We build case-packing cells for bottlers and food packers. Our next cell needs an overhead delta-type (parallel-arm) picking robot, complete with its gripper, to lift a group of packs off a belt and set it into a case.

1. Load: groups of bottles or boxes up to 60 kg, 180 to 200 mm wide, 600 mm long and about 250 mm tall.
2. Cases measure 240 x 640 mm inside and are 240 mm deep. The group is set down in the case, not dropped. Placing must repeat within 1 mm.
3. Travel: 700 mm sideways and 250 mm up and down. Belt and case rollers both run 1.5 m below the underside of the cell's beams. The group stays level and need not turn.
4. Rate: 15 cases a minute, two shifts, about 4,500 hours a year.
5. Mounting: under two beams that run along the travel, 390 mm between centres and 80 mm wide. They may be drilled for M16 bolts. Mass at most 180 kg. Room: 1.5 m along the travel and 1 m across it.
6. Safety: loss of power or air must not release the group. If one drive runs away at full speed and load, the robot must stop without breaking.
7. Supplies: 3 x 400 V through a separate cabinet, and air at 6 bar. Dry indoor hall, 5 to 40 °C.
8. Volume 40 a year. Build cost at most 22,000 euros without the cabinet.
9. The maker is a medium-sized machine builder. It has sheet-metal work, welding, machining, sawing and assembly in house. Castings, forgings, extrusions, mouldings, gears, grinding and coatings come from regular suppliers, and automation components from the trade.

The designer's answer:

**Two arms, because the third direction is not wanted**

The group moves sideways and up, and never turns. A three-arm delta would do it, but its third motor and reducer add about 34 kg and half as much again to the drive bill, for a direction nobody uses. With the cost limit in mind I take two driven arms in one vertical plane, meeting at one wrist.

The shoulders are 400 mm apart, the upper arms 350 and the forearms 800. That gives a wrist window 800 wide and 300 high, from 645 to 945 below the shoulders, with each arm swinging from 25° above the outward horizontal to 103° below it.

Platform and gripper should weigh about 30 kg, so 90 kg hang on the wrist. At the window's edge one arm carries nearly everything: 780 N x 0.35 m = 275 Nm, say 300 with the links. I cap loaded acceleration at 6 m/s², which makes 300 x 1.6 = 480 Nm. Turning the rotor adds about 90, and I set 620 Nm as the design load.

A 2 kW servo gives 9.55 Nm rated and 28.6 peak. Through a 40:1 planetary reducer at 94% that is 359 and 1,075 Nm, at 300°/s. The reducer is rated at 460 Nm and 1,380 peak, so the hardest accelerations run above its rating, within its peak. That they may do so in every cycle isn't shown: the mean torque over a cycle has to be worked out for reducer and motor before release. A motor of half that torque would give 180 Nm and could not hold the load at the edge for long. Both motors sit in line behind the base, so their cables never flex.

**A stiff shoulder from plate**

At 40 a year a cast base would carry its pattern cost for little gain. I mill two 20 mm aluminium plates and hold them 210 apart with webs, a top plate and tie bars. Pockets lighten them. Two 16 mm hangers take them to the beams with eight M16.

Each upper arm is two aluminium plates on a steel spool. The spool bolts to the reducer at the rear and runs in a 40 mm flange bearing at the front, so the reducer does not carry the arm as a cantilever. Eleven M8 hold the output flange by friction: 11 x 29 kN x 0.15 x 40 mm = 1,900 Nm, above the reducer's 1,380 peak. One arm plate design serves all four places, which saves programs and fixtures.

The forearms are pairs of duplex stainless tubes, 20 x 3, welded to turned ends of the same steel. All four eyes must share one wrist pin, so they are cranked to nest, and a boss brings each bearing back to 12.5 mm from its rod's axis. For a load range of 1.3 kN per rod, the tube sees 1,300 x 12.5 / 597 + 1,300 / 160 = 35 MPa. The welds see it four million times a year, so their life has to be worked out from their fatigue class before release, and then confirmed by a fatigue test.

**Keeping the group level without a motor at the wrist**

A levelling servo at the wrist would be a third drive, with mass on the moving end and a power cable flexing all day. I use two parallelograms in series instead. A 350 mm rod runs from an anchor under the left hanger to a plate on the left elbow, and an 800 mm rod from that plate to the wrist bracket. Left- and right-hand threads make both rods turnbuckles, so the fitter levels the tool by turning them. The elbow plate's bearings stand 63 mm apart, because the two rods pull in different planes.

**Into the case with 2 mm a side**

Suction cups would need flat, sound tops, and bottles have none. Forks under the group would be trapped in the case. So two side jaws clamp the group, and they have to be thin: 10 mm aluminium where they enter. Open, they measure 236 over the plates in a 240 case, with 210 between the pads. The gripper is 631 long over its screws in 640.

Two 50 mm cylinders pull each jaw at 6 bar with 1,970 N. At a friction of 0.5, both pads hold 1,970 N against a weight of 589, or 949 N at 6 m/s². Each jaw has two arms, on two carriages each, to take the grip's moment, so the piston rods only push and pull. Behind the arms the jaw thickens to 16.5, above the deck's underside and clear of the case. A rocker with two links keeps the jaws centred.

Pilot-operated check valves on the cylinders trap the air if supply or power fails, and pressure switches watch it. The motor brakes hold 25 x 40 = 1,000 Nm against the 300 needed.

**Stopping a runaway arm**

Past each end of its swing, each rear arm plate meets a buffer at a lever of 135 or 125 mm. The reducer allows 1,380 Nm, so 10 kN is the most I can let a buffer push: 10 x 135 = 1,350 Nm. My estimate is that, once the drive's torque is cut, up to 225 J must go into 25 mm of stroke. Rubber uses about 0.7 of force times stroke, which is 175 J and too little. A hydraulic absorber rated at 230 J is only 5 J above my estimate, which proves nothing yet: the energy has to be worked out exactly, and a longer stroke chosen if it comes out higher.

**Making, cabling, assembly**

Most structural pieces are 6061 milled from plate or bar. Pins and spools are 42CrMo4, turned and ground. Rods, sheets and rings are stainless. Nothing needs its own mould or pattern. Motors, reducers, bearings, rod ends, guides, cylinders and buffers are catalogue items.

Two 8 mm air tubes run down each side, with loops at elbow and wrist. One thin sensor cable follows the left pair.

Assembly starts on the rear plate: webs, lower buffers, reducers, spools with their rear arm plates, elbow pins, elbow plate, then the front arm plates. The lower rod, wrist bracket and forearms follow, each forearm set on a two-pin jig. Front plate, hangers, upper rod and upper buffers close the base. The gripper is built aside and bolted on, then come motors and tubes. To reset a shoulder's zero, a 12 mm pin goes through the rear plate and the arm is raised against it.

**Check against the brief**

1. 60 kg groups, 180 to 200 wide: met by calculation, with 2.1 times the grip needed at 6 m/s², as long as the pads reach a friction of 0.5. That is to be tested on real packs. Nothing reaches under the load. If a drive fails and the brakes drop in motion, I estimate the grip is almost used up. So the brakes, with 1,000 Nm where 300 are needed, must be weaker; how much has to be worked out.
2. Case fit: met at nominal sizes, but with only 2 mm a side when the jaws open, of which placing may take 1. So the buyer must tell us the cases' tolerance, and it is to be tested with real cases. For narrow ones the stop nuts are wound in. Repeatability: to be tested. Reducer play of 3 arcmin gives 0.3 mm at the elbow and about 0.6 at the wrist.
3. Travel: met, 800 x 300. With the belt 1.5 m down, the wrist works between about 690 and 940 below the shoulders. Setting down: met, as 940 puts a 250 mm group on the rollers and the window reaches 945. Level: met by geometry, with tilt under load to be tested.
4. Rate: to be tested. Four vertical moves of 0.41 s, two crossings of 0.68 s and two jaw moves of 0.4 s make about 3.8 s of the 4 available. Life of reducers, jaws and welds: to be tested.
5. Beams: met, with the M16 in two rows 390 apart. Mass: met, estimated at 134 kg, and 20 kg of growth would still pass. Room: met, about 1.3 m along, over the elbow plate's ear and the air tubes, and 0.87 m across, from the gripper's front to the motors' rear.
6. Holding on power or air loss: to be tested. Check valves and brakes are there for it, and at rest they hold by calculation. Runaway of one arm: not met yet, and to be tested, since the buffers have little energy to spare, and too little if the drive keeps pushing. A monitor of both shoulder angles must cut the drives' torque and drop the brakes as soon as either arm strays from its set path, so early that no drive pushes into a buffer; its reaction time has to be worked out. On the way down the group meets the belt before an arm meets its buffer, so how hard it lands with the weaker brakes is to be tested. After a loaded crash, the elbow plate's front bearing has seen about its static rating, so it and the tool's level must be checked. The left forearms have to balance the lower levelling rod's force in such a crash. By my estimate that takes their tubes to about 210 MPa, the yield strength of plain 304, so the forearms are of duplex 2205, which yields at 450 or more. They are checked too. If the left arm overruns while the right one is raised, the lower levelling rod can touch the shoulder shaft. That happens only far outside the window, but it belongs in the test. The group itself may slip from the jaws in a loaded crash. So the cell needs a guard that holds back a falling group, its doors locked while the robot moves or carries.
7. Supplies: met, with 400 V motors and cylinders sized for 6 bar. Dry hall: met, with sealed bearings at elbows and wrist, and mostly coated, stainless or aluminium parts. Temperature: to be tested.
8. Cost: not costed, so the limit of 22,000 euros stays open until parts and quotes are added up, before release. Two drives, one arm plate for four places and no tooling for castings serve it.

**What comes next**

The model that follows doesn't have these changes yet.

1. Choose the monitor and the brakes: these hold up the model's release.
2. Plan the guard with the cell: it holds up the first run, loaded or empty, not the model.
3. Change the drives, forearm welds or buffers if the sums for mean torque, fatigue or crash energy call for it: these sums, and that of the cost, also hold up the model's release.

design.py (build123d, millimetres) builds the pieces and their assembly, and ends with product, the parts list, where each made piece names the folder of its shop programs. Part 1 of 4:

FILE: design.py
"""Overhead two-axis parallel case packer, 60 kg, with a side-clamping air gripper.

X is the travel, Y runs along all pins, Z is up. Links lie in their own XY plane, with the pin along Z.
"""
import math

from build123d import *


# ---- Linkage
HEIGHT = 1116  # shoulders above the gripper's lowest edge
SHOULDER_X, ARM, FOREARM = 200, 350, 800
POSE = (-1, 59)  # left and right arm, degrees below the outward horizontal
SWING = (-25, 103)  # travel of each shoulder
UPPER_OFFSET = (-105, 105)  # of the upper parallelogram, from shoulder and elbow
LOWER_REACH, LOWER_ANGLE = 100, 45  # of the lower parallelogram, from elbow and wrist
LEAD_IN, CENTRE_D = 0.5, 6  # chamfer at bores, spigots and shaft ends; centre holes
SLIP = 0.02  # taken off a shaft that is pushed through its bore
RUN = 0.04  # taken off a shaft that slides
PRESS = 0.02  # a dowel's tight hole is reamed so much under size (P7)

# ---- Threads: pitch, tap drill, clearance hole, counterbore and its depth
PITCH = {4: 0.7, 5: 0.8, 6: 1, 8: 1.25, 10: 1.5, 12: 1.75, 16: 2, 25: 1.5}
CORE = {4: 3.3, 5: 4.2, 6: 5, 8: 6.8, 10: 8.5, 12: 10.2, 16: 14, 25: 23.5}
CLEAR = {4: 4.5, 5: 5.5, 6: 6.6, 8: 9, 10: 11, 12: 13.5, 16: 17.5}
SINK = {4: (8, 4.5), 5: (10, 5.5), 6: (11, 6.5), 8: (14, 9), 10: (17.5, 11), 12: (20, 13)}
WASHER = {6: (6.4, 12, 1.6), 8: (8.4, 16, 1.6), 12: (13, 24, 2.5), 16: (17, 30, 3)}  # ISO 7089
HARD_WASHER = (28, 10.5, 4)  # DIN 6340, M10
FLAT_HEAD = 2.24 * 8  # ISO 10642 M8
DOWEL, DOWEL_L = 8, 24
DOWEL_FREE, DOWEL_PLAY, DOWEL_SLOT_DEPTH = 1, 0.04, 13  # a pair's second dowel stands in a slot: its room each way along it, its play across, and a blind slot's depth

# ---- Base
PLATE_W, PLATE_H, PLATE_T, PLATE_FOOT, PLATE_CORNER = 660, 250, 20, 500, 20
FRONT_Y, REAR_Y = -115, 95  # inner faces of the two plates
GAP, BASE_Y, TOP = REAR_Y - FRONT_Y, (FRONT_Y + REAR_Y) / 2, PLATE_H / 2
OPENING_D, LIFT_D = 100, 20
LIFT_HOLES = [(s * (SHOULDER_X - UPPER_OFFSET[0]), UPPER_OFFSET[1]) for s in (-1, 1)]  # the rear left one is the driver's way to the anchor screw
# To master a shoulder, a gauge pin goes through the rear plate, and the rear arm plate, which carries no tube, is raised against it: the arm is then level.
GAUGE_D, GAUGE_AT = 12, 106  # the pin, and how far along the arm's edge it touches
PLATE_POCKETS = [((0, 79), (160, 42))] + [((s * 70, -4), (28, 112)) for s in (-1, 1)]  # middle and size, in the back of both plates
FRONT_POCKETS = [((0, -91), (270, 48))]
SIDE_POCKETS = [((s * x, y), size) for s in (-1, 1)
                for x, y, size in ((296, 34, (48, 104)), (200, 78, (120, 30)), (125, 10, (26, 90)), (196, -89, (98, 52)))]  # round the front plate's bearings
REAR_POCKETS = [((0, -91), (104, 48))] + [((s * x, y), size) for s in (-1, 1) for x, y, size in ((106, -91, (58, 48)), (308, 16, (28, 42)))]
WEB_X, WEB_T, WEB_MID, WEB_H, WEB_PITCH = 97, 16, 40, 128, 52
WEB_DOWEL = -WEB_PITCH / 2  # from the web's middle
WEB_POCKET, WEB_FLOOR, LIGHT_R = (150, 112), 4, 10  # floor and corners of all lightening pockets
WEB_SCREWS = [(s * WEB_X, WEB_MID + k * WEB_PITCH) for s in (-1, 1) for k in (-1, 0, 1)]
WEB_DOWELS = [(s * WEB_X, WEB_MID + WEB_DOWEL) for s in (-1, 1)]
ROOF_W, ROOF_T, ROOF_PITCH = 196, 20, 58
ROOF_POCKETS = [((s * 80, 0), (24, 190)) for s in (-1, 1)]  # in its top
ROOF_SCREWS = [(k * ROOF_PITCH, TOP - ROOF_T / 2) for k in (-1, 0, 1)]
TIE_D, TIE_BARS = 25, [(s * WEB_X, -48) for s in (-1, 1)]
END_THREAD, MID_THREAD, SHORT_THREAD, SHEET_THREAD = 23, 19, 12, 13  # depths of blind threads
HANGER_X, HANGER_W, HANGER_L, HANGER_T, HANGER_R = 180, 160, 460, 16, 6
HANGER_ROW = (-60, 0, 60)
WING_X, WING_Y = (90, 315), (145, 0)  # a hanger's wider rear part: its inner and outer edge, and where each begins
HANGER_SCREWS = [(HANGER_X + x, BASE_Y + s * (GAP + PLATE_T) / 2) for s in (-1, 1) for x in HANGER_ROW]
HANGER_WINDOWS = [((HANGER_X, -82), (120, 56)), ((HANGER_X - 10, 62), (100, 56)), ((SHOULDER_X, 167), (110, 74))]
EDGE_SCREWS = [s * HANGER_X + x for s in (-1, 1) for x in HANGER_ROW]
CELL_BOLTS = [(HANGER_X + x, BASE_Y - 195) for x in (-50, 50)] + [(SHOULDER_X + x, BASE_Y + 195) for x in (-90, 90)]  # the rear pair straddles the reducer
ANCHOR_SCREWS, ANCHOR_DOWELS = (-55, 55), (-22, 22)  # from the hanger's middle
ANCHOR_H, ANCHOR_HALF = 50, 70
VALVE_X, VALVE_SCREWS = 150, (-32, 32)
RING_D, RING_T = 188, 3
UCFC_D, UCFC_SPIGOT, UCFC_PCD, UCFC_BOSS, UCFC_BORE, UCFC_END = 145, 100, 120, 16, 40, 41  # UCFC208, ISO 3228
UCFC_RING, UCFC_SET = 53, 33  # its inner ring, and the set screws' height
UCFC_BLEND, UCFC_PAD, UCFC_PAD_ARC = 2.5, (63, 8, 12), 44  # its cast edges; radius, width and height of the pad under its boss, and the pad's degrees
PANEL_W, PANEL_T, PANEL_FOOT, PANEL_H, PANEL_Y, SOCKET_Z = 180, 3, 40, 76, 45, 34  # connector bracket
PANEL_SCREWS = [(x, -26) for x in (-60, 60)]
PANEL_TAPS = [(x, PANEL_Y - BASE_Y + y) for x, y in PANEL_SCREWS]
POWER_D, SIGNAL_D, SMALL_D, SOCKET_PLAY = 20, 16, 12, 0.5
SOCKETS = {POWER_D: [(-69, SOCKET_Z), (33, SOCKET_Z)], SIGNAL_D: [(-34, SOCKET_Z), (69, SOCKET_Z)],  # left and right motor; left and right encoder
           SMALL_D: [(-2, SOCKET_Z), (-52, 62)]}  # valve and gripper
CODES = (110, 160)  # degrees between a socket's two keys: the two of one size differ, so that each lead fits one socket only
EARTH_STUD, EARTH_TAP = (78, 64), (52, -40)  # on the bracket's upright and in the roof

# ---- Drives
PILOT_D, MOUNT_PCD, MOUNT_D, MOUNT_T, OUTPUT_Z = 140, 168, 179, 12, 38  # size 140 flange reducer, with twelve plain holes for M6
MOUNT_SINK = (13, 8.5)  # for a screw's head and its washer
FLANGE_D, FLANGE_PCD, SPIGOT_D, FLANGE_THREAD = 100, 80, 50, 17  # its output: ISO 9409-1-80, with eleven M8 and a dowel
ADAPTER_W, ADAPTER_T, REDUCER_L = 182, 40, 205
STAGES = ((108, 27), (105, 15))  # pitch diameters of ring and sun: output stage 5:1, input stage 8:1
MOTOR_W, MOTOR_BODY, MOTOR_BAND, MOTOR_FLANGE, MOTOR_L, CAP_L = 180, 176, 116, 20, 200, 36
MOTOR_PCD, MOTOR_PILOT, MOTOR_SHAFT, MOTOR_SHAFT_L = 200, 114.3, 35, 79  # 180 frame
SOCKET_X, SOCKET_RISE, SOCKET_AT, M23, M17 = 18, 28, -150, 23, 17  # the motor's two sockets

# ---- Shoulder shaft and upper arm
ARM_Y, ARM_T, BOSS_T, HUB_R, TIP_R = 77, 20, 30, 55, 30  # outer faces at plus and minus ARM_Y
SLOT = ((95, 20), (270, 6))  # place and radius of the slot's two ends
SPOOL_D, SPOOL_T, SPOOL_Y, SPOOL_NOSE = 104, 10, ARM_Y - BOSS_T, 6
WAIST_D = 44  # the lower levelling rod passes it when both arms are up
NECK_D, NECK_END, SHAFT_BORE = 48, 125, (34, 195)
SHAFT_END = PLATE_T - FRONT_Y + UCFC_END
LOCK_ANGLE, LOCK_SCREWS, LOCK_L = 40, (-5, 5), 12  # two M5 set screws bear on a flat of each pin

# ---- End stops: a hydraulic buffer above and one below each rear arm plate, square to its edge at half stroke.
# It stops the rotor, the links, the gripper and its load from full speed, and keeps the reducer within its peak torque.
BUFFER_M, BUFFER_L, BUFFER_STROKE, BUFFER_FLATS, BUFFER_NUT = 25, 90, 25, (22, 10), 8  # shock absorber M25 x 1.5, its tail's flats and its lock nut
PLUNGER_D, PLUNGER_IN, PLUNGER_HEAD, PLUNGER_DOME = 12, 15, (20, 8), 1.5
BUFFER_Y, BUFFER_LEVERS, BUFFER_FREE = ARM_Y - ARM_T / 2, (135, 125), 0.5  # how far along its edge the arm meets each, and how many degrees past the swing
BUFFER_PROUD = (35, 13)  # the upper and the lower one are set with the nose so far ahead of the nut's seat
SEAT_X, SEAT_BLOCK, SEAT_SCREWS, NOTCH_W = 277, (50, 110, 30), [(0, -42), (0, 42)], 56  # the upper one's seat bridges a notch of the hanger
BEAM_Z, BEAM_H, BEAM_EDGES, BEAM_LUG = -107, 45, (-18, 0, 35), 30  # the bar of both lower ones: its lower edge, the top of its back and of its lugs, and a lug's length
BEAM_SCREWS, BEAM_DOWELS = [[(s * 64, y) for s in (-1, 1)] for y in (-8, 8)]
BEAM_DOWEL, BEAM_DOWEL_IN = 10, 10  # the one in the round hole takes a buffer's force alone; both end short of the buffers' threads

# ---- Pivots: 6004 bearings in the elbow eyes, double-row 3004 where a moment tilts them, DIN 472 circlips 42 x 1.75
PIN_D, BEARING_D, BEARING_W, DOUBLE_W = 20, 42, 12, 16
GROOVE_D, GROOVE_W, CLIP_T, CLIP_LAND = 44.5, 1.85, 1.75, 6  # CLIP_LAND: from a seat's face to its bearing
SPACER_D, SPACER_BORE, SPACER_L, SPACER_EDGE, SLEEVE_D, SLEEVE_BORE = 26, 20.1, 9, 0.3, 32, 20.5
PIN_THREAD, PIN_SHORT = 23, 2  # M16 end of a pin; its shoulder stays short of the washer
FLAT_L, FLAT_DEPTH, WRIST_FLAT = 16, 1, -30
RELIEF_W, RELIEF_D = 4, 13  # DIN 76 relief of an M16 thread
ROD_Y = 92  # planes of the forearm rods
SHANK_W, NECK_R = 30, 40
EYE_R, EYE_T, EYE_NECK, EYE_L = 30, 24, 58, 135
EYE_HOLE, EYE_THREAD = 30, 36
EYE_FLOOR = EYE_T - BEARING_W - CLIP_LAND
WRIST_R, WRIST_NECK, WRIST_L = 31, 70, 145
WRIST_T, WRIST_HOLE, WRIST_FLOOR, WRIST_BOSS_R = 22, 36, 2, 27
LUG_L, LUG_T, LUG_AXIS = 30, 23, 12
LUG_W = (20, 25)  # at the screw's head and at the plug: left and right lugs stay apart with one arm right down and the other deep in its buffer
LUG_PILOT, LUG_PILOT_L = 16, 10
CRANK = WRIST_T + LUG_AXIS  # from a wrist eye's flat face to the rod's axis
WRIST_PAIR = DOUBLE_W + SPACER_L / 2  # the bearings of a left and a right eye, with one spacer between them, reach so far to each side of the rods' plane
WRIST_SEAT = CRANK - WRIST_PAIR  # from the flat face to the bearing
WRIST_BOSS = WRIST_SEAT + DOUBLE_W + WRIST_FLOOR
ELBOW_CLAMP = ROD_Y + BEARING_W / 2 + SPACER_L  # where the washers bear
WRIST_CLAMP = ROD_Y + WRIST_PAIR + SPACER_L
BRACKET_Y = 51
WRIST_SPACER_L = ROD_Y - WRIST_PAIR - BRACKET_Y

# ---- Rods: stainless tube with welded ends
TUBE_D = 20
FORE_WALL, PUSH_WALL = 3, 2  # of the forearms, whose welds see a range of 35 MPa in a loaded cycle, and of the lower levelling rod
TUBE_SPIGOT, VENT_D, VENT_AT = 20, 3, 40
STUD_AT, STUD_THREAD, STUD_COLLAR = 107, 49, 15  # from the elbow pin
PLUG_HEX, PLUG_HEX_L, PLUG_COLLAR, PLUG_THREAD = 25, 18, 10, 28
LONG_D, LONG_L = 22, 127  # sleeve of the right forearm's plug
TUBE_AT = STUD_AT + STUD_THREAD + RELIEF_W + STUD_COLLAR
LEFT_TUBE = FOREARM - TUBE_AT - WRIST_L - PLUG_HEX_L - PLUG_COLLAR
RIGHT_TUBE = LEFT_TUBE - LONG_L
END_L, END_W, BALL_D, BALL_W, BALL_BORE, BALL_GAP = 50, 12, 22, 16, 12, 5  # rod end ISO 12240-4 K, M12 female
PUSH_AT, PUSH_THREAD, PUSH_RELIEF, PUSH_RELIEF_D, PUSH_COLLAR, PUSH_PITCH = 32, 31, 3, 10, 12, 1.25
PUSH_TUBE_AT = PUSH_AT + PUSH_THREAD + PUSH_RELIEF + PUSH_COLLAR
LOWER_TUBE = FOREARM - 2 * PUSH_TUBE_AT
UPPER_D, UPPER_L = 14, ARM - 2 * PUSH_AT  # the upper rod is solid, and slim enough for the notch in the elbow plate's boss
BALL_SPACER_D, BALL_SPACER_BORE, BALL_FOOT_D = 16, 12.2, 24

# ---- Elbow plate, wrist bracket and platform
LEVER_T, LEVER_R, LONG_EAR_R, SHORT_EAR_R, LEVER_FILLET = 20, 33, 25, 25, 20
BALL_Y = LEVER_T / 2 + BALL_GAP + BALL_W / 2  # the upper rod lies so far behind the middle, between the bearings; the lower one in front, in line with a bearing
LEVER_BEARING, LEVER_REAR = BALL_Y + DOUBLE_W / 2, ARM_Y - ARM_T - SPACER_L  # outer faces of the elbow plate's front and rear bearing
LEVER_SPACER_L = LEVER_BEARING + LEVER_REAR - 2 * DOUBLE_W
LEVER_BOSS_R, LEVER_OPEN, LEVER_SHUT = 25, LEVER_REAR + CLIP_LAND, LEVER_BEARING + 3  # its boss and both ends of it
ROD_NOTCH_W, ROD_NOTCH_FLOOR = 18, 14  # across the boss: the upper rod dips into it when the left arm drives its upper buffer home
COLLAR = (BEARING_D - 0.5, 6)  # centres the inner spacer in the boss
LONG_EAR_HOLES, LONG_EAR_D, SHORT_EAR_HOLE, SHORT_EAR_D = (64, 108), 34, 60, 26
BRACKET_W, BRACKET_SIDE, BRACKET_TOP, BRACKET_CROWN = 84, 14, 28, 40
EAR_R, EAR_HOLE, EAR_HOLE_D = 22, (63, 18), 26
PLATFORM_W, PLATFORM_L, PLATFORM_T, PLATFORM_DROP, PLATFORM_R = 160, 310, 22, 16, 3
PAD_W, PAD_T = 90, 8  # tool face
POCKET_W, POCKET_L, POCKET_DEPTH, POCKET_R = 140, 74, 17, 9  # room for the wrist eyes
BRACKET_SCREWS = [(x, y) for x in (-28, 28) for y in (-38, 38)]
BRACKET_DOWELS = [(-28, 0), (28, 0)]
TOOL_SCREWS = [(x, y) for x in (-30, 30) for y in (-141, 141)]
TOOL_DOWELS = [(0, -141), (0, 141)]
TOOL_Z = -PLATFORM_DROP - PLATFORM_T - PAD_T  # heights from here on count from the wrist pin

# ---- Gripper
CARRIER_W, CARRIER_L, CARRIER_TOP, CARRIER_T, CARRIER_STEP, CARRIER_R = 90, 570, 12, 23, 3, 5
CARRIER_GROOVE = (490, 3, 3)  # length, width and depth, along each side
CARRIER_SLOT = (60, 250)
CARRIER_POCKETS = [((0, s * 226), (62, 40)) for s in (-1, 1)]  # in its top
POST_D, POST_BORE, POST_L, POST_X, POST_Y, POST_SINK = 14, 9, 80, 34, 258, 5
DECK_W, DECK_Z = 170, TOOL_Z - CARRIER_T - POST_L
DECK_L, DECK_T = 620, 20
WINDOWS = [((0, s * 52), (140, 64)) for s in (-1, 1)] + [((x, s * 259), (32, 56)) for s in (-1, 1) for x in (-62, 62)]
AXIS_Z = -128  # of the cylinders and the stop rods
AXIS_H = AXIS_Z - DECK_Z
CYLINDER_W, CYLINDER_L, CYLINDER_BORE, CYLINDER_ROD, CYLINDER_PITCH, CYLINDER_SINK = 64, 56, 50, 20, 50, 8  # compact type, bore 50
STROKE, PORT_IN, ROD_PROUD, ROD_THREAD, CYLINDER_THREAD = 20, 10.5, 8, 18, 15
PORTS, ROD_OUT = (PORT_IN, CYLINDER_L - PORT_IN), CYLINDER_L + ROD_PROUD + STROKE
RISER_W, RISER_GROOVES, RISER_GROOVE = 48, (-10, 10), (6, 1.5)
RISER_Y, RISER_X, CHANNEL_W, CHANNEL_DEPTH = 190, (-14, 14), CYLINDER_W + 1, CYLINDER_W / 2 - AXIS_H
RISER_H = POST_L + CHANNEL_DEPTH
RISER_BORE, RISER_BORE_Z = 36, 44  # lightens it, between the cylinders
BAR_H, BAR_T, BAR_HOLE_D, BAR_PITCH = 45, 15, 25, 53
BAR_SCREWS = (-BAR_PITCH / 2, BAR_PITCH / 2)
SHEET_W, SHEET_SCREWS, SHEET_EDGE = 174, (-66, 0, 66), 7.5
SHEET_H, SHEET_T, SHEET_R, BEND_R = 88, 2, 8, 4  # down to its lip
LIP_L, LIP_ANGLE = 17, 15  # bent inward, it leads the gripper into the case

# ---- Jaws. They take a group 175 to 205 wide and 600 long; one of 200 goes right down into a case of 240 x 640.
# At the cylinders' end of stroke they stand 210 apart between the pads, and measure 236 over the plates; the gripper is 631 long over its screws.
JAW_X, JAW_L, JAW_T, JAW_TOP = RISER_W / 2 + ROD_OUT, 600, 10, 16  # a jaw's heights count from the cylinders' axis
JAW_SLOTS, JAW_SLOT = [(x, y) for x in (-255, 255) for y in (-36, -90)], (26, 10)
JAW_FOOT, TOE_T, TOE_BACK, TOE_ANGLE = -240, 2, 2, 30  # the toe's inner bevel leads a group in from 14 aside, its outer one finds the case
TOE_Y = JAW_FOOT + 18  # where the pad ends, on the bodies of tall bottles
GRIP_H, GRIP_T, GRIP_SUNK = 110, 6, 3
FLOAT_D, FLOAT_L, FLOAT_THREAD, FLOAT_HEAD = 12, 25, 16, (18, 9)  # shoulder screw ISO 7379, M10
FLOAT_HOLE, FLOAT_PLAY, SPHERICAL = 14, 0.5, (24, 13, 8)  # a jaw floats on each piston rod, on spherical washers DIN 6319
FLOAT_SEAT = FLOAT_L - SPHERICAL[2] - FLOAT_PLAY
JAW_BOSS_T, JAW_BOSS_X = FLOAT_SEAT, (66, 226)  # a boss behind each arm and piston rod: the jaw's thickness there, and from where to where
JAW_BOSS_FOOT, JAW_BOSS_R = -33, 3  # its lower edge and its root stay above the deck's underside, clear of the case
JAW_POCKETS = [((19, -66), (150, 76)), ((-193, -75), (98, 58)), ((207, -75), (70, 58))]  # lighten the inner face, beside the arms
STOP_D, STOP_Y, STOP_L, STOP_HOLE = 12, 275, 272, 14  # for a narrower case, the nuts on two rods are wound in
STOP_THREAD, STOP_EDGE, STOP_BLOCK, STOP_BORE, STOP_SCREWS = 40, 1.2, (20, 35, 36), 12.1, (-12, 12)

# ---- Jaw guides: size 15 low-profile rails, two carriages under each of a jaw's two arms
RAIL_W, RAIL_H, RAIL_L, RAIL_HOLES, RAIL_X, RAIL_YS, RAIL_SUNK = 15, 12.5, 140, (-60, 0, 60), 10, (-138, 100), 2  # places: the left jaw's
RAIL_SINK, RAIL_GROOVE = (7.5, 5.3), RAIL_W + 0.1
CARRIAGE_W, CARRIAGE_L, CARRIAGE_H, CARRIAGE_LIFT, CARRIAGE_PITCH, CARRIAGE_THREAD = 34, 57, 24, 4.5, 26, 6
CARRIAGES = [JAW_X + RAIL_X + (CARRIAGE_L - RAIL_L) / 2 + k * (CARRIAGE_L + 1) for k in (0, 1)]  # from the jaw
FINGER_W, FINGER_H, FINGER_HEAD, FINGER_DROP, FINGER_R, FINGER_THREAD = 36, 25, 25, 20, 9, 17  # a jaw's arm
FINGER_L, FINGER_AXIS = CARRIAGES[1] + CARRIAGE_L / 2, AXIS_H + RAIL_SUNK - CARRIAGE_H
FINGER_BACK, FINGER_BACK_L = 31.5, 96  # it is deeper from the jaw to past the first carriage's screws, where it bears the grip's whole moment
FINGER_SCREWS = [(x, y) for x in (-9, 9) for y in (8, -11)]

# ---- Centring linkage: a rocker on the deck makes the jaws move alike
ROCKER_ARM, ROCKER_HUB, ROCKER_H, LINK_L, LINK_R, LINK_T = 40, 16, 20, 76, 10, 11.5
ROCKER_BUSH_D, ROCKER_FLANGE, ROCKER_Z = 23, 30, 1.5  # ISO 3547 flanged bush, bore 20; the rocker stands on its flange
PIVOT_D, PIVOT_L, PIVOT_HEAD, PIVOT_SPIGOT, PIVOT_TIGHT = 20, 22, (28, 3), (16, 19), 0.04
STEM_D, STEM_L, STEM_THREAD, STEM_HEAD = 10, 12, 13, (16, 7)  # shoulder screw ISO 7379, M8
STEM_BUSH_D, STEM_BUSH_L = 12, 10  # ISO 3547 wrapped bush
CLEAT_W, CLEAT_H, CLEAT_BACK, CLEAT_PIN, CLEAT_SCREWS = 40, 30, 10, 22, (-10, 10)
CLEAT_AXIS = AXIS_H - ROCKER_Z

# ---- Air: 8 mm tube, G1/8 ports (ISO 228)
AIR_D, FITTING_D, COLLAR_L, G18, G18_PITCH = 8, 14, 3, 9.728, 0.907
ELBOW_Z, ELBOW_L, UNION_L, FORK_L, FORK_PITCH, TEE_L = 15, 18, 34, 36, 14, 19
COLLET_D, COLLET_L, SWIVEL_D, SWIVEL_L = 10, 6, 8, 4
TIE_W, TIE_T = 3.6, 0.8
ARM_TIES, EYE_TIE, TUBE_TIES = ((176, 228), (146, 206)), 75, ((232, 552), (255,))
FORK_TIE, FORKS = 432, ((400, 26, -7.5), (414, 30, 7.5))  # down the right forearm, out from it and across
AIR_PITCH = AIR_D + 0.6

# ---- Sensors: a switch on two of the pistons and one on the trapped air of each cylinder, all plugged into one box on the carrier
SLOT_D, SLOT_MOUTH, SLOT_SUNK = 4.1, 3, 2.3  # a cylinder's C-slot for 4 mm switches
SWITCH_L, SWITCH_LEAD, SWITCH_TOP, GRIPPED = 18, 6.5, 7, 8  # GRIPPED: how far a piston has come in on a group of 200
GAUGE_STUD, PRESSURE_W, PRESSURE_Y, PRESSURE_Z = 4, 12, 9, (-7, 21)  # pressure switch, M5
PRESSURE_LEAN = 40  # the front ones lean inward, so that their leads rise along the posts
BOX, BOX_Y, BOX_PORT_Z, BOX_PORTS, BOX_SOCKET_Y = (30, 100, 20), 212, 11, (-12, 10, 32), -37
BOX_SCREWS = [(0, -44), (0, 44)]
M8_THREAD, M8_PLUG_L, LEAD_D, TRUNK_D = 7, 30, 2.6, 5
TRUNK_LIFT = 5.3  # the box's cable lies on the left pair of air tubes, in the hollow between them

BOTTOM = (Align.CENTER, Align.CENTER, Align.MIN)
FLIP = Rot(180, 0, 0)


# ---- The pose

def toward(p, angle, along, across=0):
    """The point that lies so far along a direction from p, and so far to the left of it."""
    c, s = math.cos(math.radians(angle)), math.sin(math.radians(angle))
    return (p[0] + along * c - across * s, p[1] + along * s + across * c)


def bearing_of(a, b):
    return math.degrees(math.atan2(b[1] - a[1], b[0] - a[0]))


def meeting(a, ra, b, rb):
    """Where a link of length ra from a meets one of length rb from b, to the left of the line from a to b."""
    far = math.dist(a, b)
    return toward(a, bearing_of(a, b) + math.degrees(math.acos((ra**2 + far**2 - rb**2) / (2 * ra * far))), ra)


def ring_of(pcd, count, first=0):
    return [toward((0, 0), first + 360 * k / count, pcd / 2) for k in range(count)]


def seat(p, y=0, angle=0, back=False):
    """A place on the pin through (x, z) = p. Its Z points to the front, or to the back."""
    c, s = toward((0, 0), angle, 1)
    return Plane((p[0], y, p[1]), (c, 0, s), (0, 1 if back else -1, 0)).location


def off_edge(swing, side, along, out):
    """With the right arm at this swing: the point so far off its upper (1) or lower (-1) edge, from the base's middle, and the way that the edge faces."""
    way = -swing - side * ARM_SLOPE
    return toward((SHOULDER_X, 0), way, along, side * (HUB_R + out)), toward((0, 0), way, 0, side)


def buffer_foot(k):
    """Where the axis of the right arm's upper (0) or lower (1) buffer meets its nut's seat, and the way that the arm pushes it."""
    side = (1, -1)[k]
    half_way = SWING[k] - side * (BUFFER_FREE + BUFFER_SWINGS[k] / 2)
    return off_edge(half_way, side, BUFFER_LEVERS[k], BUFFER_STROKE / 2 + PLUNGER_HEAD[1] + BUFFER_PROUD[k])


def shoulder_moves(x, drop):
    moves = {}
    for side, s, pose in zip(SIDES, (-1, 1), POSE):
        out = s * x - SHOULDER_X
        far = math.hypot(out, drop)
        fold = math.acos((ARM**2 + far**2 - FOREARM**2) / (2 * ARM * far))
        moves[f"{side} shoulder"] = round(math.degrees(math.atan2(drop, out) - fold) - pose, 1)
    return moves


SIDES = ("left", "right")
SHOULDERS = [(-SHOULDER_X, HEIGHT), (SHOULDER_X, HEIGHT)]
ARM_ANGLES = [180 + POSE[0], -POSE[1]]
ELBOWS = [toward(p, a, ARM) for p, a in zip(SHOULDERS, ARM_ANGLES)]
WRIST = meeting(ELBOWS[1], FOREARM, ELBOWS[0], FOREARM)
FORE_ANGLES = [bearing_of(p, WRIST) for p in ELBOWS]
LOWER_OFFSET = toward((0, 0), LOWER_ANGLE, LOWER_REACH)
ANCHOR, LONG_EAR = [toward(p, 0, *UPPER_OFFSET) for p in (SHOULDERS[0], ELBOWS[0])]
SHORT_EAR, WRIST_EAR = [toward(p, 0, *LOWER_OFFSET) for p in (ELBOWS[0], WRIST)]
ARM_SLOPE = math.degrees(math.asin((HUB_R - TIP_R) / ARM))
BUFFER_SWINGS = [2 * math.degrees(math.atan(BUFFER_STROKE / 2 / lever)) for lever in BUFFER_LEVERS]  # of the arm, in a full stroke
(UPPER_FOOT, UPPER_WAY), (LOWER_FOOT, LOWER_WAY) = buffer_foot(0), buffer_foot(1)
ROD_NOTCH_WAY = round(90 + SWING[0] - BUFFER_FREE - BUFFER_SWINGS[0])  # the notch faces the upper rod at the end of that stroke
GAUGE, _ = off_edge(0, 1, GAUGE_AT, GAUGE_D / 2)

UCFC_BOLTS = [(s * SHOULDER_X + x, y) for s in (-1, 1) for x, y in ring_of(UCFC_PCD, 4, 45)]
MOUNT_SCREWS = [(s * SHOULDER_X + x, y) for s in (-1, 1) for x, y in ring_of(MOUNT_PCD, 12, 15)]
SHOULDER_BORES = [(-SHOULDER_X, 0), (SHOULDER_X, 0)]
GAUGE_HOLES = [(s * GAUGE[0], GAUGE[1]) for s in (-1, 1)]
FLANGE_DOWEL, *FLANGE_SCREWS = ring_of(FLANGE_PCD, 12, 180)
FRONT_SCREWS, KEY_HOLES = FLANGE_SCREWS[::2], FLANGE_SCREWS[1::2]
MOTOR_SCREWS = ring_of(MOTOR_PCD, 4, 45)
LEVER_HOLES = [toward((0, 0), bearing_of((0, 0), UPPER_OFFSET), r) for r in LONG_EAR_HOLES]
SHORT_HOLE = toward((0, 0), LOWER_ANGLE, SHORT_EAR_HOLE)
POSTS = [(x, y) for y in (-POST_Y, POST_Y) for x in (-POST_X, POST_X)]
RISER_SCREWS = [(x, y) for y in (-RISER_Y, RISER_Y) for x in RISER_X]
SEAT_TAPS = [(SEAT_X + x, BUFFER_Y + y) for x, y in SEAT_SCREWS]
BEAM_BOLTS, BEAM_PINS = [[(x, BEAM_Z + y) for x, y in row] for row in (BEAM_SCREWS, BEAM_DOWELS)]
BOX_TAPS = [(x, BOX_Y + y) for x, y in BOX_SCREWS]
ANCHOR_BOLTS, ANCHOR_PINS = [[(HANGER_X + x, 0) for x in row] for row in (ANCHOR_SCREWS, ANCHOR_DOWELS)]
VALVE_TAPS = [(VALVE_X, BASE_Y + y) for y in VALVE_SCREWS]
RAIL_SCREWS = [(s * (RAIL_X + x), s * y) for s in (1, -1) for y in RAIL_YS for x in RAIL_HOLES]
CARRIAGE_SCREWS = [(x * CARRIAGE_PITCH / 2, y * CARRIAGE_PITCH / 2) for x in (-1, 1) for y in (-1, 1)]
FINGER_HOLES = [(at + x, y) for at in CARRIAGES for x, y in CARRIAGE_SCREWS]
STOP_TAPS = [(0, s * STOP_Y + y) for s in (-1, 1) for y in STOP_SCREWS]
JAW_SCREWS = [(x - at, y) for at in RAIL_YS for x, y in FINGER_SCREWS]
JAW_PISTONS, JAW_STOPS = [[(-at, 0), (at, 0)] for at in (RISER_Y, STOP_Y)]
JAW_CLEAT = [(ROCKER_ARM + x, 0) for x in CLEAT_SCREWS]
DECK_BAR_SCREWS = [(x, s * (DECK_L - BAR_T) / 2) for s in (-1, 1) for x in BAR_SCREWS]
CYLINDER_SCREWS = [(x * CYLINDER_PITCH / 2, y * CYLINDER_PITCH / 2) for x in (-1, 1) for y in (-1, 1)]
CLEAT_AT = (CLEAT_PIN - JAW_X, -ROCKER_ARM)  # the open left jaw's pin, on the deck
ROCKER_END = meeting((0, 0), ROCKER_ARM, CLEAT_AT, LINK_L)


# ---- Sketches and features that several pieces share

def half_section(*points):
    """The half section, as (radius, z), of a piece that is revolved about Z."""
    with BuildSketch(Plane.XZ) as section:
        with BuildLine():
            Polyline(*points, close=True)
        make_face()
    return section.sketch


def annulus(outer, bore, z0, z1):
    return half_section((bore / 2, z0), (outer / 2, z0), (outer / 2, z1), (bore / 2, z1))


def shaft_section(z, *steps):
    """Half section of a solid shaft from z upward, by steps of (diameter, length)."""
    points = [(0, z)]
    for d, length in steps:
        points += [(d / 2, z), (d / 2, z + length)]
        z += length
    return half_section(*points, (0, z))


def taper(a, ra, b, rb):
    """Two circles and their outer tangents."""
    way, lean = bearing_of(a, b), math.degrees(math.acos((ra - rb) / math.dist(a, b)))
    with BuildSketch() as outline:
        with BuildLine():
            root = ThreePointArc(toward(a, way + lean, ra), toward(a, way + 180, ra), toward(a, way - lean, ra))
            tip = ThreePointArc(toward(b, way - lean, rb), toward(b, way, rb), toward(b, way + lean, rb))
            Line(root @ 1, tip @ 0)
            Line(tip @ 1, root @ 0)
        make_face()
    return outline.sketch


def touch(centre, r, point, side):
    """Where the tangent from a point meets a circle."""
    return toward(centre, bearing_of(centre, point) + side * math.degrees(math.acos(r / math.dist(centre, point))), r)


def eye_outline(r, neck, length):
    """A round eye that runs out into a square shank."""
    half = SHANK_W / 2
    with BuildSketch() as outline:
        with BuildLine():
            eye = ThreePointArc(touch((0, 0), r, (neck, half), 1), (-r, 0), touch((0, 0), r, (neck, -half), -1))
            Polyline(eye @ 1, (neck, -half), (length, -half), (length, half), (neck, half), eye @ 0)
        make_face()
        fillet(outline.vertices().filter_by_position(Axis.X, neck - 1, neck + 1), NECK_R)
    return outline.sketch


def cut_hole(*points):
    """Cuts a hole of this half section, as (radius, depth), down from each current location."""
    with BuildPart() as hole:
        revolve(half_section((0, 0), *[(r, -depth) for r, depth in points], (0, -points[-1][1])), Axis.Z)
    add(hole.part, mode=Mode.SUBTRACT)


def drilled(d, depth):
    cut_hole((d / 2, 0), (d / 2, depth))


def fitted(d, depth):
    """A reamed or bored hole with its lead-in."""
    cut_hole((d / 2 + LEAD_IN, 0), (d / 2, LEAD_IN), (d / 2, depth))


def dowel_hole(d, depth):
    """The tight side of a dowel: reamed, blind, with room for the reamer's end."""
    r, pilot = (d - PRESS) / 2, d / 2 - 0.1
    cut_hole((r + LEAD_IN, 0), (r, LEAD_IN), (r, depth), (pilot, depth), (pilot, depth + 2))


def dowel_slot(pair, d):
    """Outline of the slot for a pair's second dowel. It points at the first one, so that both go in however their distance scatters."""
    with BuildSketch() as outline:
        with Locations(pair[1]):
            SlotCenterToCenter(2 * DOWEL_FREE, d + DOWEL_PLAY, rotation=bearing_of(*pair))
    return outline.sketch


def tap_drill_depth(m, depth):
    return depth + 3 * PITCH[m]


def tapped(m, depth):
    """A blind thread, drilled three pitches deeper."""
    cut_hole((m / 2, 0), (m / 2, depth), (CORE[m] / 2, depth), (CORE[m] / 2, tap_drill_depth(m, depth)))


def sunk(m, depth, sink=None):
    """A counterbored hole for a cap screw."""
    d, deep = SINK[m][0], sink or SINK[m][1]
    cut_hole((d / 2, 0), (d / 2, deep), (CLEAR[m] / 2, deep), (CLEAR[m] / 2, depth))


def countersunk(depth):
    """For a flat head screw M8."""
    cut_hole((FLAT_HEAD / 2, 0), (CLEAR[8] / 2, (FLAT_HEAD - CLEAR[8]) / 2), (CLEAR[8] / 2, depth))


def pockets(*lots):
    """Outlines of lightening pockets, each given by its middle and size."""
    with BuildSketch() as outlines:
        for middle, size in lots:
            with Locations(middle):
                RectangleRounded(*size, LIGHT_R)
    return outlines.sketch


def centre_hole():
    """For the tailstock and the grinder's centres, 60 degrees."""
    cut_hole((CENTRE_D / 2, 0), (0.1, (CENTRE_D / 2 - 0.1) / math.tan(math.radians(30))))


def bearing_seat(depth, hole, through):
    """Seat for 42 mm bearings down to a shoulder, with the circlip's groove above the first."""
    r, (top, floor) = BEARING_D / 2, depth
    cut_hole((r + LEAD_IN, 0), (r, LEAD_IN), (r, top - GROOVE_W), (GROOVE_D / 2, top - GROOVE_W), (GROOVE_D / 2, top),
             (r, top), (r, floor), (hole / 2, floor), (hole / 2, through))


def rims(part, d, *heights):
    """The circular edges of this diameter at these heights."""
    return [e for e in part.edges().filter_by(GeomType.CIRCLE)
            if abs(2 * e.radius - d) < 1e-3 and any(abs(e.arc_center.Z - z) < 1e-3 for z in heights)]


def slot_rim(part, place, z):
    """The edges round the slot at this place, in the face at this height."""
    face = part.faces().filter_by(Plane.XY).filter_by_position(Axis.Z, z - 1e-3, z + 1e-3)[0]
    return face.inner_wires().sort_by_distance((*place, z))[0].edges()


def on(z, points):
    return [(x, y, z) for x, y in points]


def facing(way, *points):
    """Locations on a face that looks this way."""
    return [Plane(p, z_dir=way).location for p in points]


def threads(m, places, depth, way=(0, 0, -1), male=False, pitch=None):
    return [{"male": male, "d": m, "pitch": pitch or PITCH[m], "from": list(p), "to": [v + depth * w for v, w in zip(p, way)]} for p in places]


# ---- Base

def plate_outline():
    x = PLATE_W / 2
    right = [(PLATE_FOOT / 2, -TOP), (x, 0), (x, TOP - PLATE_CORNER), (x - PLATE_CORNER, TOP)]
    with BuildSketch() as outline:
        Polygon(*right, *[(-u, v) for u, v in reversed(right)], align=None)
    return outline.sketch


def make_front_plate():
    """Inner face on z = 0."""
    with BuildPart() as part:
        extrude(plate_outline(), PLATE_T)
        with Locations((0, 0, PLATE_T)):
            drilled(OPENING_D, PLATE_T)
        with Locations(on(PLATE_T, SHOULDER_BORES)):
            drilled(RING_D + 1, RING_T)
        with Locations(on(PLATE_T - RING_T, SHOULDER_BORES)):
            fitted(UCFC_SPIGOT, PLATE_T)
        with Locations(on(PLATE_T, UCFC_BOLTS)):
            drilled(12, PLATE_T)
        extrude(pockets(*PLATE_POCKETS, *FRONT_POCKETS), PLATE_T - WEB_FLOOR, mode=Mode.SUBTRACT)
        extrude(pockets(*SIDE_POCKETS), PLATE_T - RING_T - WEB_FLOOR, mode=Mode.SUBTRACT)
        with Locations(on(PLATE_T, LIFT_HOLES)):
            drilled(LIFT_D, PLATE_T)
        with Locations(on(PLATE_T, WEB_SCREWS + ROOF_SCREWS)):
            sunk(8, PLATE_T)
        with Locations(on(PLATE_T, TIE_BARS)):
            sunk(12, PLATE_T)
        with Locations(facing((0, 0, -1), *on(0, WEB_DOWELS))):
            fitted(DOWEL, PLATE_T)
        with Locations(facing((0, 1, 0), *[(x, TOP, PLATE_T / 2) for x in EDGE_SCREWS])):
            tapped(10, END_THREAD)
    return part.part


def make_rear_plate():
    """Inner face on z = PLATE_T; the reducers bear on z = 0."""
    with BuildPart() as part:
        extrude(plate_outline(), PLATE_T)
        with Locations((0, 0, PLATE_T)):
            drilled(OPENING_D, PLATE_T)
        with Locations(facing((0, 0, -1), *on(0, SHOULDER_BORES))):
            fitted(PILOT_D, PLATE_T)
        extrude(pockets(*PLATE_POCKETS, *REAR_POCKETS), PLATE_T - WEB_FLOOR, mode=Mode.SUBTRACT)
        with Locations(on(PLATE_T, MOUNT_SCREWS)):
            drilled(*MOUNT_SINK)
            drilled(CLEAR[6], PLATE_T)
        with Locations(on(PLATE_T, LIFT_HOLES)):
            drilled(LIFT_D, PLATE_T)
        with Locations(facing((0, 0, -1), *on(0, GAUGE_HOLES))):
            fitted(GAUGE_D, PLATE_T)
        with Locations(on(PLATE_T, WEB_SCREWS + ROOF_SCREWS + BEAM_BOLTS)):
            drilled(CLEAR[8], PLATE_T)
        with Locations(on(PLATE_T, TIE_BARS)):
            drilled(CLEAR[12], PLATE_T)
        with Locations(on(PLATE_T, WEB_DOWELS)):
            fitted(DOWEL, PLATE_T)
        with Locations(on(PLATE_T, BEAM_PINS[:1])):
            fitted(BEAM_DOWEL, PLATE_T)
        extrude(dowel_slot(BEAM_PINS, BEAM_DOWEL), PLATE_T, mode=Mode.SUBTRACT)
        chamfer(slot_rim(part, BEAM_PINS[1], PLATE_T), LEAD_IN)
        with Locations(facing((0, 1, 0), *[(x, TOP, PLATE_T / 2) for x in EDGE_SCREWS])):
            tapped(10, END_THREAD)
    return part.part


def make_web():
    """Spaces the two plates; its length lies along X."""
    with BuildPart() as part:
        Box(GAP, WEB_H, WEB_T)
        with BuildSketch(Plane.XY.offset(WEB_T / 2)):
            RectangleRounded(*WEB_POCKET, LIGHT_R)
        extrude(amount=WEB_FLOOR - WEB_T, mode=Mode.SUBTRACT)
        for s in (-1, 1):
            with Locations(facing((s, 0, 0), *[(s * GAP / 2, k * WEB_PITCH, 0) for k in (-1, 0, 1)])):
                tapped(8, END_THREAD)
            with Locations(facing((s, 0, 0), (s * GAP / 2, WEB_DOWEL, 0))):
                dowel_hole(DOWEL, DOWEL_L / 2)
    return part.part


def make_roof():
    """Top face on z = 0."""
    with BuildPart() as part:
        with BuildSketch():
            Rectangle(ROOF_W, GAP)
            Circle(OPENING_D / 2, mode=Mode.SUBTRACT)
        extrude(amount=-ROOF_T)
        extrude(pockets(*ROOF_POCKETS), WEB_FLOOR - ROOF_T, mode=Mode.SUBTRACT)
        with Locations(PANEL_TAPS + [EARTH_TAP]):
            tapped(6, SHORT_THREAD)
        for s in (-1, 1):
            with Locations(facing((0, s, 0), *[(x, s * GAP / 2, -ROOF_T / 2) for x, _ in ROOF_SCREWS])):
                tapped(8, END_THREAD)
    return part.part


def make_tie_bar():
    with BuildPart() as part:
        Cylinder(TIE_D / 2, GAP, align=BOTTOM)
        chamfer(rims(part, TIE_D, 0, GAP), LEAD_IN)
        with Locations((0, 0, GAP), *facing((0, 0, -1), (0, 0, 0))):
            tapped(12, END_THREAD)
    return part.part


BEAM_FEET = [((s * LOWER_FOOT[0], LOWER_FOOT[1] - BEAM_Z, REAR_Y - BUFFER_Y), (-s * LOWER_WAY[0], -LOWER_WAY[1], 0)) for s in (-1, 1)]  # place and way of both end faces

def beam_outline():
    """A back with a lug at each end; both faces of a lug are square to its buffer."""
    (x, y, _), (across, up, _) = BEAM_FEET[1]
    low, back, high = BEAM_EDGES
    right = [(x - (inward + (edge - y) * up) / across, edge) for inward, edge in ((0, low), (0, high), (BEAM_LUG, high), (BEAM_LUG, back))]
    with BuildSketch() as outline:
        Polygon(*right, *[(-u, v) for u, v in reversed(right)], align=None)
        fillet(outline.vertices().filter_by_position(Axis.Y, back - 1, back + 1), LIGHT_R)
    return outline.sketch


def make_buffer_bar():
    """Lies on the rear plate with z = 0; a lower buffer is screwed through each lug. One dowel takes the blow, the other keeps it from turning"""
    with BuildPart() as part:
        extrude(beam_outline(), BEAM_H)
        with Locations(facing((0, 0, -1), *on(0, BEAM_SCREWS))):
            tapped(8, MID_THREAD)
        with Locations(facing((0, 0, -1), *on(0, BEAM_DOWELS))):
            dowel_hole(BEAM_DOWEL, BEAM_DOWEL_IN)
        with Locations([facing(way, place)[0] for place, way in BEAM_FEET]):
            drilled(BUFFER_M, BEAM_LUG + LIGHT_R)
    return part.part


SEAT_FACE = Plane((UPPER_FOOT[0] - SEAT_X, 0, UPPER_FOOT[1] - TOP - HANGER_T), (0, 1, 0), (UPPER_WAY[0], 0, UPPER_WAY[1]))


def make_buffer_seat():
    """Lies on the right hanger with z = 0; turned round, it serves on the left. The upper buffer is screwed through it, and locked on its sloping face"""
    with BuildPart() as part:
        Box(*SEAT_BLOCK, align=BOTTOM)
        with Locations(SEAT_FACE):
            Box(NOTCH_W, 2 * SEAT_BLOCK[0], SEAT_BLOCK[2], align=BOTTOM, mode=Mode.SUBTRACT)
            drilled(BUFFER_M, SEAT_BLOCK[2])
        with Locations(on(SEAT_BLOCK[2], SEAT_SCREWS)):
            drilled(CLEAR[10], SEAT_BLOCK[2])
    return part.part


def hanger_outline():
    inner, outer, front, rear = HANGER_X - HANGER_W / 2, HANGER_X + HANGER_W / 2, BASE_Y - HANGER_L / 2, BASE_Y + HANGER_L / 2
    notch = (BUFFER_Y - NOTCH_W / 2, BUFFER_Y + NOTCH_W / 2)
    ear, floor = [(WING_X[1], WING_Y[1]), (WING_X[1], notch[0])], [(outer, y) for y in notch]
    corners = [(WING_X[1], notch[1]), (WING_X[1], rear), (WING_X[0], rear)]
    slant = [(WING_X[0], WING_Y[0]), (inner, WING_Y[0] - inner + WING_X[0])]
    foot, nook = [(inner, front), (outer, front)], [(outer, WING_Y[1])]
    with BuildSketch() as outline:
        Polygon(*ear, *floor, *corners, *slant, *foot, *nook, align=None)
        for points, r in ((ear + corners + foot, HANGER_R), (floor + slant + nook, LIGHT_R)):
            fillet([outline.vertices().sort_by_distance((*p, 0))[0] for p in points], r)
    return outline.sketch


def make_hanger():
    """The right one; turned over, it is the left one. It lies across the top edges of both plates.
    Eight M16 hold the two hangers under two beams of the cell, which run along X and are up to 80 wide."""
    with BuildPart() as part:
        with BuildSketch():
            add(hanger_outline())
            add(pockets(*HANGER_WINDOWS), mode=Mode.SUBTRACT)
        extrude(amount=HANGER_T)
        with Locations(on(HANGER_T, HANGER_SCREWS + ANCHOR_BOLTS)):
            drilled(CLEAR[10], HANGER_T)
        with Locations(on(HANGER_T, CELL_BOLTS)):
            drilled(CLEAR[16], HANGER_T)
        with Locations(on(HANGER_T, ANCHOR_PINS[:1])):
            fitted(DOWEL, HANGER_T)
        extrude(dowel_slot(ANCHOR_PINS, DOWEL), HANGER_T, mode=Mode.SUBTRACT)
        chamfer(slot_rim(part, ANCHOR_PINS[1], HANGER_T), LEAD_IN)
        with Locations(on(HANGER_T, VALVE_TAPS)):
            drilled(4, HANGER_T)
        with Locations(on(HANGER_T, SEAT_TAPS)):
            drilled(10, HANGER_T)
    return part.part


ANCHOR_PIN = (ANCHOR[0] + HANGER_X, UPPER_OFFSET[1] - TOP)


def make_anchor():
    """Fixed end of the upper levelling rod, under the left hanger"""
    r, heel = -ANCHOR_PIN[1], (-ANCHOR_HALF, -ANCHOR_H)
    with BuildPart() as part:
        with BuildSketch():
            with BuildLine():
                nose = ThreePointArc((ANCHOR_PIN[0], 0), toward(ANCHOR_PIN, 180, r), touch(ANCHOR_PIN, r, heel, -1))
                Polyline(nose @ 1, heel, (ANCHOR_HALF, -ANCHOR_H), (ANCHOR_HALF, 0), nose @ 0)
            make_face()
        extrude(amount=LEVER_T)
        with Locations((*ANCHOR_PIN, LEVER_T)):
            drilled(12, LEVER_T)
        with Locations(facing((0, 1, 0), *[(x, 0, LEVER_T / 2) for x in ANCHOR_SCREWS])):
            tapped(10, END_THREAD)
        with Locations(facing((0, 1, 0), *[(x, 0, LEVER_T / 2) for x in ANCHOR_DOWELS])):
            dowel_hole(DOWEL, DOWEL_L / 2)
    return part.part


def make_seat_ring():
    """Hard seat for the flange bearing, let into the front plate."""
    with BuildPart() as part:
        with BuildSketch():
            Circle(RING_D / 2)
            Circle(UCFC_SPIGOT / 2 + 0.5, mode=Mode.SUBTRACT)
            with PolarLocations(UCFC_PCD / 2 - 10, 4, 45):
                SlotCenterToCenter(20, CLEAR[12], mode=Mode.SUBTRACT)
        extrude(amount=RING_T)
    return part.part


def make_connector_bracket():
    """Foot toward -Y, upright's back on y = 0"""
    with BuildPart() as part:
        with BuildSketch(Plane.YZ) as section:
            Polygon((-PANEL_FOOT, 0), (0, 0), (0, PANEL_H), (-PANEL_T, PANEL_H), (-PANEL_T, PANEL_T), (-PANEL_FOOT, PANEL_T), align=None)
            fillet(section.vertices().sort_by_distance((0, 0, 0))[0], BEND_R + PANEL_T)
            fillet(section.vertices().sort_by_distance((-PANEL_T, PANEL_T, 0))[0], BEND_R)
        extrude(amount=PANEL_W / 2, both=True)
        with Locations(on(PANEL_T, PANEL_SCREWS)):
            drilled(CLEAR[6], PANEL_T)
        for d, places in SOCKETS.items():
            with Locations(facing((0, 1, 0), *[(x, 0, z) for x, z in places])):
                drilled(d + SOCKET_PLAY, PANEL_T)
        with Locations(facing((0, 1, 0), (EARTH_STUD[0], 0, EARTH_STUD[1]))):
            drilled(CLEAR[6], PANEL_T)
    return part.part


# ---- Shoulder

def make_shoulder_shaft():
    """A spool between the arm plates: -Z is bolted to the reducer, +Z runs in the flange bearing.
    The reducer's screws are laid in between the flanges; their key passes through the front one's holes and threads."""
    rear = -ARM_Y - SPOOL_NOSE
    with BuildPart() as part:
        revolve(shaft_section(rear, (SPIGOT_D - SLIP, SPOOL_NOSE + BOSS_T), (SPOOL_D, SPOOL_T), (WAIST_D, 2 * (SPOOL_Y - SPOOL_T)), (SPOOL_D, SPOOL_T),
                              (SPIGOT_D - SLIP, BOSS_T), (NECK_D, NECK_END - ARM_Y), (UCFC_BORE - SLIP, SHAFT_END - NECK_END)), Axis.Z)
        chamfer(rims(part, SPIGOT_D - SLIP, rear, ARM_Y) + rims(part, SPOOL_D, -SPOOL_Y, SPOOL_Y) + rims(part, NECK_D, NECK_END), LEAD_IN)
        chamfer(rims(part, UCFC_BORE - SLIP, SHAFT_END), 2 * LEAD_IN)
        with Locations(on(SPOOL_T - SPOOL_Y, FLANGE_SCREWS)):
            drilled(CLEAR[8], SPOOL_T)
        with Locations((*FLANGE_DOWEL, SPOOL_Y), *facing((0, 0, -1), (*FLANGE_DOWEL, -SPOOL_Y))):
            fitted(DOWEL - PRESS, SPOOL_T)
        with Locations(on(SPOOL_Y, KEY_HOLES)):
            drilled(CLEAR[8], SPOOL_T)
        with Locations(on(SPOOL_Y, FRONT_SCREWS)):
            drilled(10, SPOOL_T)
        with Locations(facing((0, 0, -1), (0, 0, rear))):
            drilled(*SHAFT_BORE)
        with Locations((0, 0, SHAFT_END)):
            centre_hole()
    return part.part


def lock_screws(out):
    """The places of an arm plate's two set screws, so far out from the elbow pin's axis."""
    return facing((*toward((0, 0), LOCK_ANGLE, 1), 0), *[(*toward((ARM, 0), LOCK_ANGLE, out), ARM_T / 2 + z) for z in LOCK_SCREWS])


def make_arm_plate():
    """Outer face on z = 0; the same plate, turned over, serves at the front and the rear.
    Each is dowelled to the spool. Both faces of the hub stay bare of powder, for the flanges and the hardened washers."""
    with BuildPart() as part:
        extrude(taper((0, 0), HUB_R, (ARM, 0), TIP_R), ARM_T)
        Cylinder(HUB_R, BOSS_T, align=BOTTOM)
        extrude(taper((SLOT[0][0], 0), SLOT[0][1], (SLOT[1][0], 0), SLOT[1][1]), ARM_T, mode=Mode.SUBTRACT)
        with Locations((0, 0, BOSS_T)):
            fitted(SPIGOT_D, BOSS_T)
        with Locations((ARM, 0, ARM_T)):
            fitted(PIN_D, ARM_T)
        with Locations(on(BOSS_T, FRONT_SCREWS)):
            drilled(CLEAR[10], BOSS_T)
        with Locations(on(BOSS_T, KEY_HOLES)):
            drilled(CLEAR[8], BOSS_T)
        with Locations((*FLANGE_DOWEL, BOSS_T)):
            fitted(DOWEL, BOSS_T)
        with Locations(lock_screws(TIP_R)):
            drilled(5, TIP_R)
        chamfer(rims(part, PIN_D, 0), LEAD_IN)
    return part.part


# ---- Pivots

def pivot_pin(clamp, flat):
    """Both ends M16, with a relief under each washer. Set screws on the flat place the pin, and hold it against its nuts."""
    half, thread, relief = clamp - PIN_SHORT, (16, PIN_THREAD), (RELIEF_D, RELIEF_W)
    end = half + RELIEF_W + PIN_THREAD
    with BuildPart() as part:
        revolve(shaft_section(-end, thread, relief, (PIN_D - SLIP, 2 * half), relief, thread), Axis.Z)
        chamfer(rims(part, 16, -end, end), 1.5)
        chamfer(rims(part, PIN_D - SLIP, -half, half), LEAD_IN)
        with Locations((PIN_D / 2, 0, flat)):
            Box(2 * FLAT_DEPTH, PIN_D, FLAT_L, mode=Mode.SUBTRACT)
        with Locations((0, 0, end), *facing((0, 0, -1), (0, 0, -end))):
            centre_hole()
    return part.part


def pin_threads(clamp):
    return [t for s in (-1, 1) for t in threads(16, [(0, 0, s * (clamp - PIN_SHORT + RELIEF_W))], PIN_THREAD, (0, 0, s), male=True)]


ELBOW_FLAT = ARM_T / 2 - ARM_Y


def make_elbow_pin():
    return pivot_pin(ELBOW_CLAMP, ELBOW_FLAT)


def make_wrist_pin():
    return pivot_pin(WRIST_CLAMP, WRIST_FLAT)


def spacer(d, bore, length):
    with BuildPart() as part:
        revolve(annulus(d, bore, 0, length), Axis.Z)
        chamfer(rims(part, bore, length) + rims(part, d, length), SPACER_EDGE)
    return part.part


def make_bearing_spacer():
    return spacer(SPACER_D, SPACER_BORE, SPACER_L)


def make_wrist_spacer():
    return spacer(SPACER_D, SPACER_BORE, WRIST_SPACER_L)


def make_inner_spacer():
    """Between the inner rings of the elbow plate's bearings; its collar keeps it in line until the pin is through"""
    end = (SPACER_D, (LEVER_SPACER_L - COLLAR[1]) / 2)
    with BuildPart() as part:
        revolve(shaft_section(0, end, COLLAR, end), Axis.Z)
        with Locations((0, 0, LEVER_SPACER_L), *facing((0, 0, -1), (0, 0, 0))):
            fitted(SPACER_BORE, LEVER_SPACER_L / 2)
    return part.part


def make_ball_spacer():
    """Hardened, so that its nose bears the screw's full force; its wide foot spreads that on the aluminium"""
    with BuildPart() as part:
        revolve(shaft_section(0, (BALL_FOOT_D, BALL_GAP / 2), (BALL_SPACER_D, BALL_GAP / 2)), Axis.Z)
        Hole(BALL_SPACER_BORE / 2)
        chamfer(rims(part, BALL_SPACER_D, BALL_GAP) + rims(part, BALL_FOOT_D, BALL_GAP / 2), SPACER_EDGE)
    return part.part


def make_long_sleeve():
    """Spaces the arm plates at the right elbow."""
    return spacer(SLEEVE_D, SLEEVE_BORE, 2 * (ARM_Y - ARM_T))


SHORT_SLEEVE, SLEEVE_NOSE = ARM_Y - ARM_T - LEVER_BEARING, 6


def make_short_sleeve():
    """From the front arm plate to the inner ring of the elbow plate's front bearing."""
    step = SHORT_SLEEVE - SLEEVE_NOSE
    with BuildPart() as part:
        revolve(shaft_section(0, (SLEEVE_D, step), (SPACER_D, SLEEVE_NOSE)), Axis.Z)
        Hole(SLEEVE_BORE / 2)
        chamfer(rims(part, SLEEVE_BORE, SHORT_SLEEVE) + rims(part, SPACER_D, SHORT_SLEEVE) + rims(part, SLEEVE_D, step), SPACER_EDGE)
    return part.part


# ---- Forearms

def make_elbow_eye():
    """Closed face on z = 0; the rod runs along X."""
    with BuildPart() as part:
        extrude(eye_outline(EYE_R, EYE_NECK, EYE_L), EYE_T)
        with Locations((0, 0, EYE_T)):
            bearing_seat((CLIP_LAND, EYE_T - EYE_FLOOR), EYE_HOLE, EYE_T)
        with Locations(facing((1, 0, 0), (EYE_L, 0, EYE_T / 2))):
            tapped(16, EYE_THREAD)
    return part.part


def lug_outline():
    side = [(WRIST_L - LUG_L, LUG_W[0] / 2), (WRIST_L, LUG_W[1] / 2)]
    with BuildSketch() as outline:
        Polygon(*[(x, -y) for x, y in side], *side[::-1], align=None)
    return outline.sketch


def make_wrist_eye():
    """Flat face on z = 0. The lug sets the eye off the rod's axis, so that left and right eyes nest;
    the boss brings the bearing back to within 12.5 of that axis."""
    with BuildPart() as part:
        extrude(eye_outline(WRIST_R, WRIST_NECK, WRIST_L), WRIST_T)
        extrude(lug_outline(), WRIST_T + LUG_T)
        Cylinder(WRIST_BOSS_R, WRIST_BOSS, align=BOTTOM)
        with Locations(facing((0, 0, -1), (0, 0, 0))):
            bearing_seat((WRIST_SEAT, WRIST_SEAT + DOUBLE_W), WRIST_HOLE, WRIST_BOSS)
        with Locations(facing((1, 0, 0), (WRIST_L, 0, CRANK))):
            drilled(CLEAR[12], LUG_L)
            fitted(LUG_PILOT, LUG_PILOT_L + 1)
    return part.part


FORE_SPIGOT, PUSH_SPIGOT = [(TUBE_D - 2 * wall - 0.2, TUBE_SPIGOT) for wall in (FORE_WALL, PUSH_WALL)]


def tube(length, wall):
    """With a vent for welding."""
    with BuildPart() as part:
        revolve(annulus(TUBE_D, TUBE_D - 2 * wall, 0, length), Axis.Z)
        with Locations(facing((0, 1, 0), (0, TUBE_D / 2, VENT_AT))):
            drilled(VENT_D, 2 * wall)
    return part.part


def make_left_tube():
    return tube(LEFT_TUBE, FORE_WALL)


def make_right_tube():
    return tube(RIGHT_TUBE, FORE_WALL)


def make_lower_tube():
    return tube(LOWER_TUBE, PUSH_WALL)


def make_upper_rod():
    """A turnbuckle: right-hand thread from z = 0, left-hand at the far end"""
    end = [(12, PUSH_THREAD), (PUSH_RELIEF_D, PUSH_RELIEF)]
    neck = PUSH_THREAD + PUSH_RELIEF
    with BuildPart() as part:
        revolve(shaft_section(0, *end, (UPPER_D, UPPER_L - 2 * neck), *end[::-1]), Axis.Z)
        chamfer(rims(part, 12, 0, UPPER_L), (12 - PUSH_RELIEF_D) / 2)
        chamfer(rims(part, UPPER_D, neck, UPPER_L - neck), LEAD_IN)
    return part.part


def stud(m, thread, relief, collar, spigot):
    """Thread from z = 0, then a collar and a spigot for the tube."""
    end = thread + relief[1] + collar + TUBE_SPIGOT
    with BuildPart() as part:
        revolve(shaft_section(0, (m, thread), relief, (TUBE_D, collar), spigot), Axis.Z)
        chamfer(rims(part, m, 0), (m - relief[0]) / 2)
        chamfer(rims(part, TUBE_D, thread + relief[1]) + rims(part, spigot[0], end), LEAD_IN)
    return part.part


def make_forearm_stud():
    return stud(16, STUD_THREAD, (RELIEF_D, RELIEF_W), STUD_COLLAR, FORE_SPIGOT)


def make_rod_stud():
    return stud(12, PUSH_THREAD, (PUSH_RELIEF_D, PUSH_RELIEF), PUSH_COLLAR, PUSH_SPIGOT)
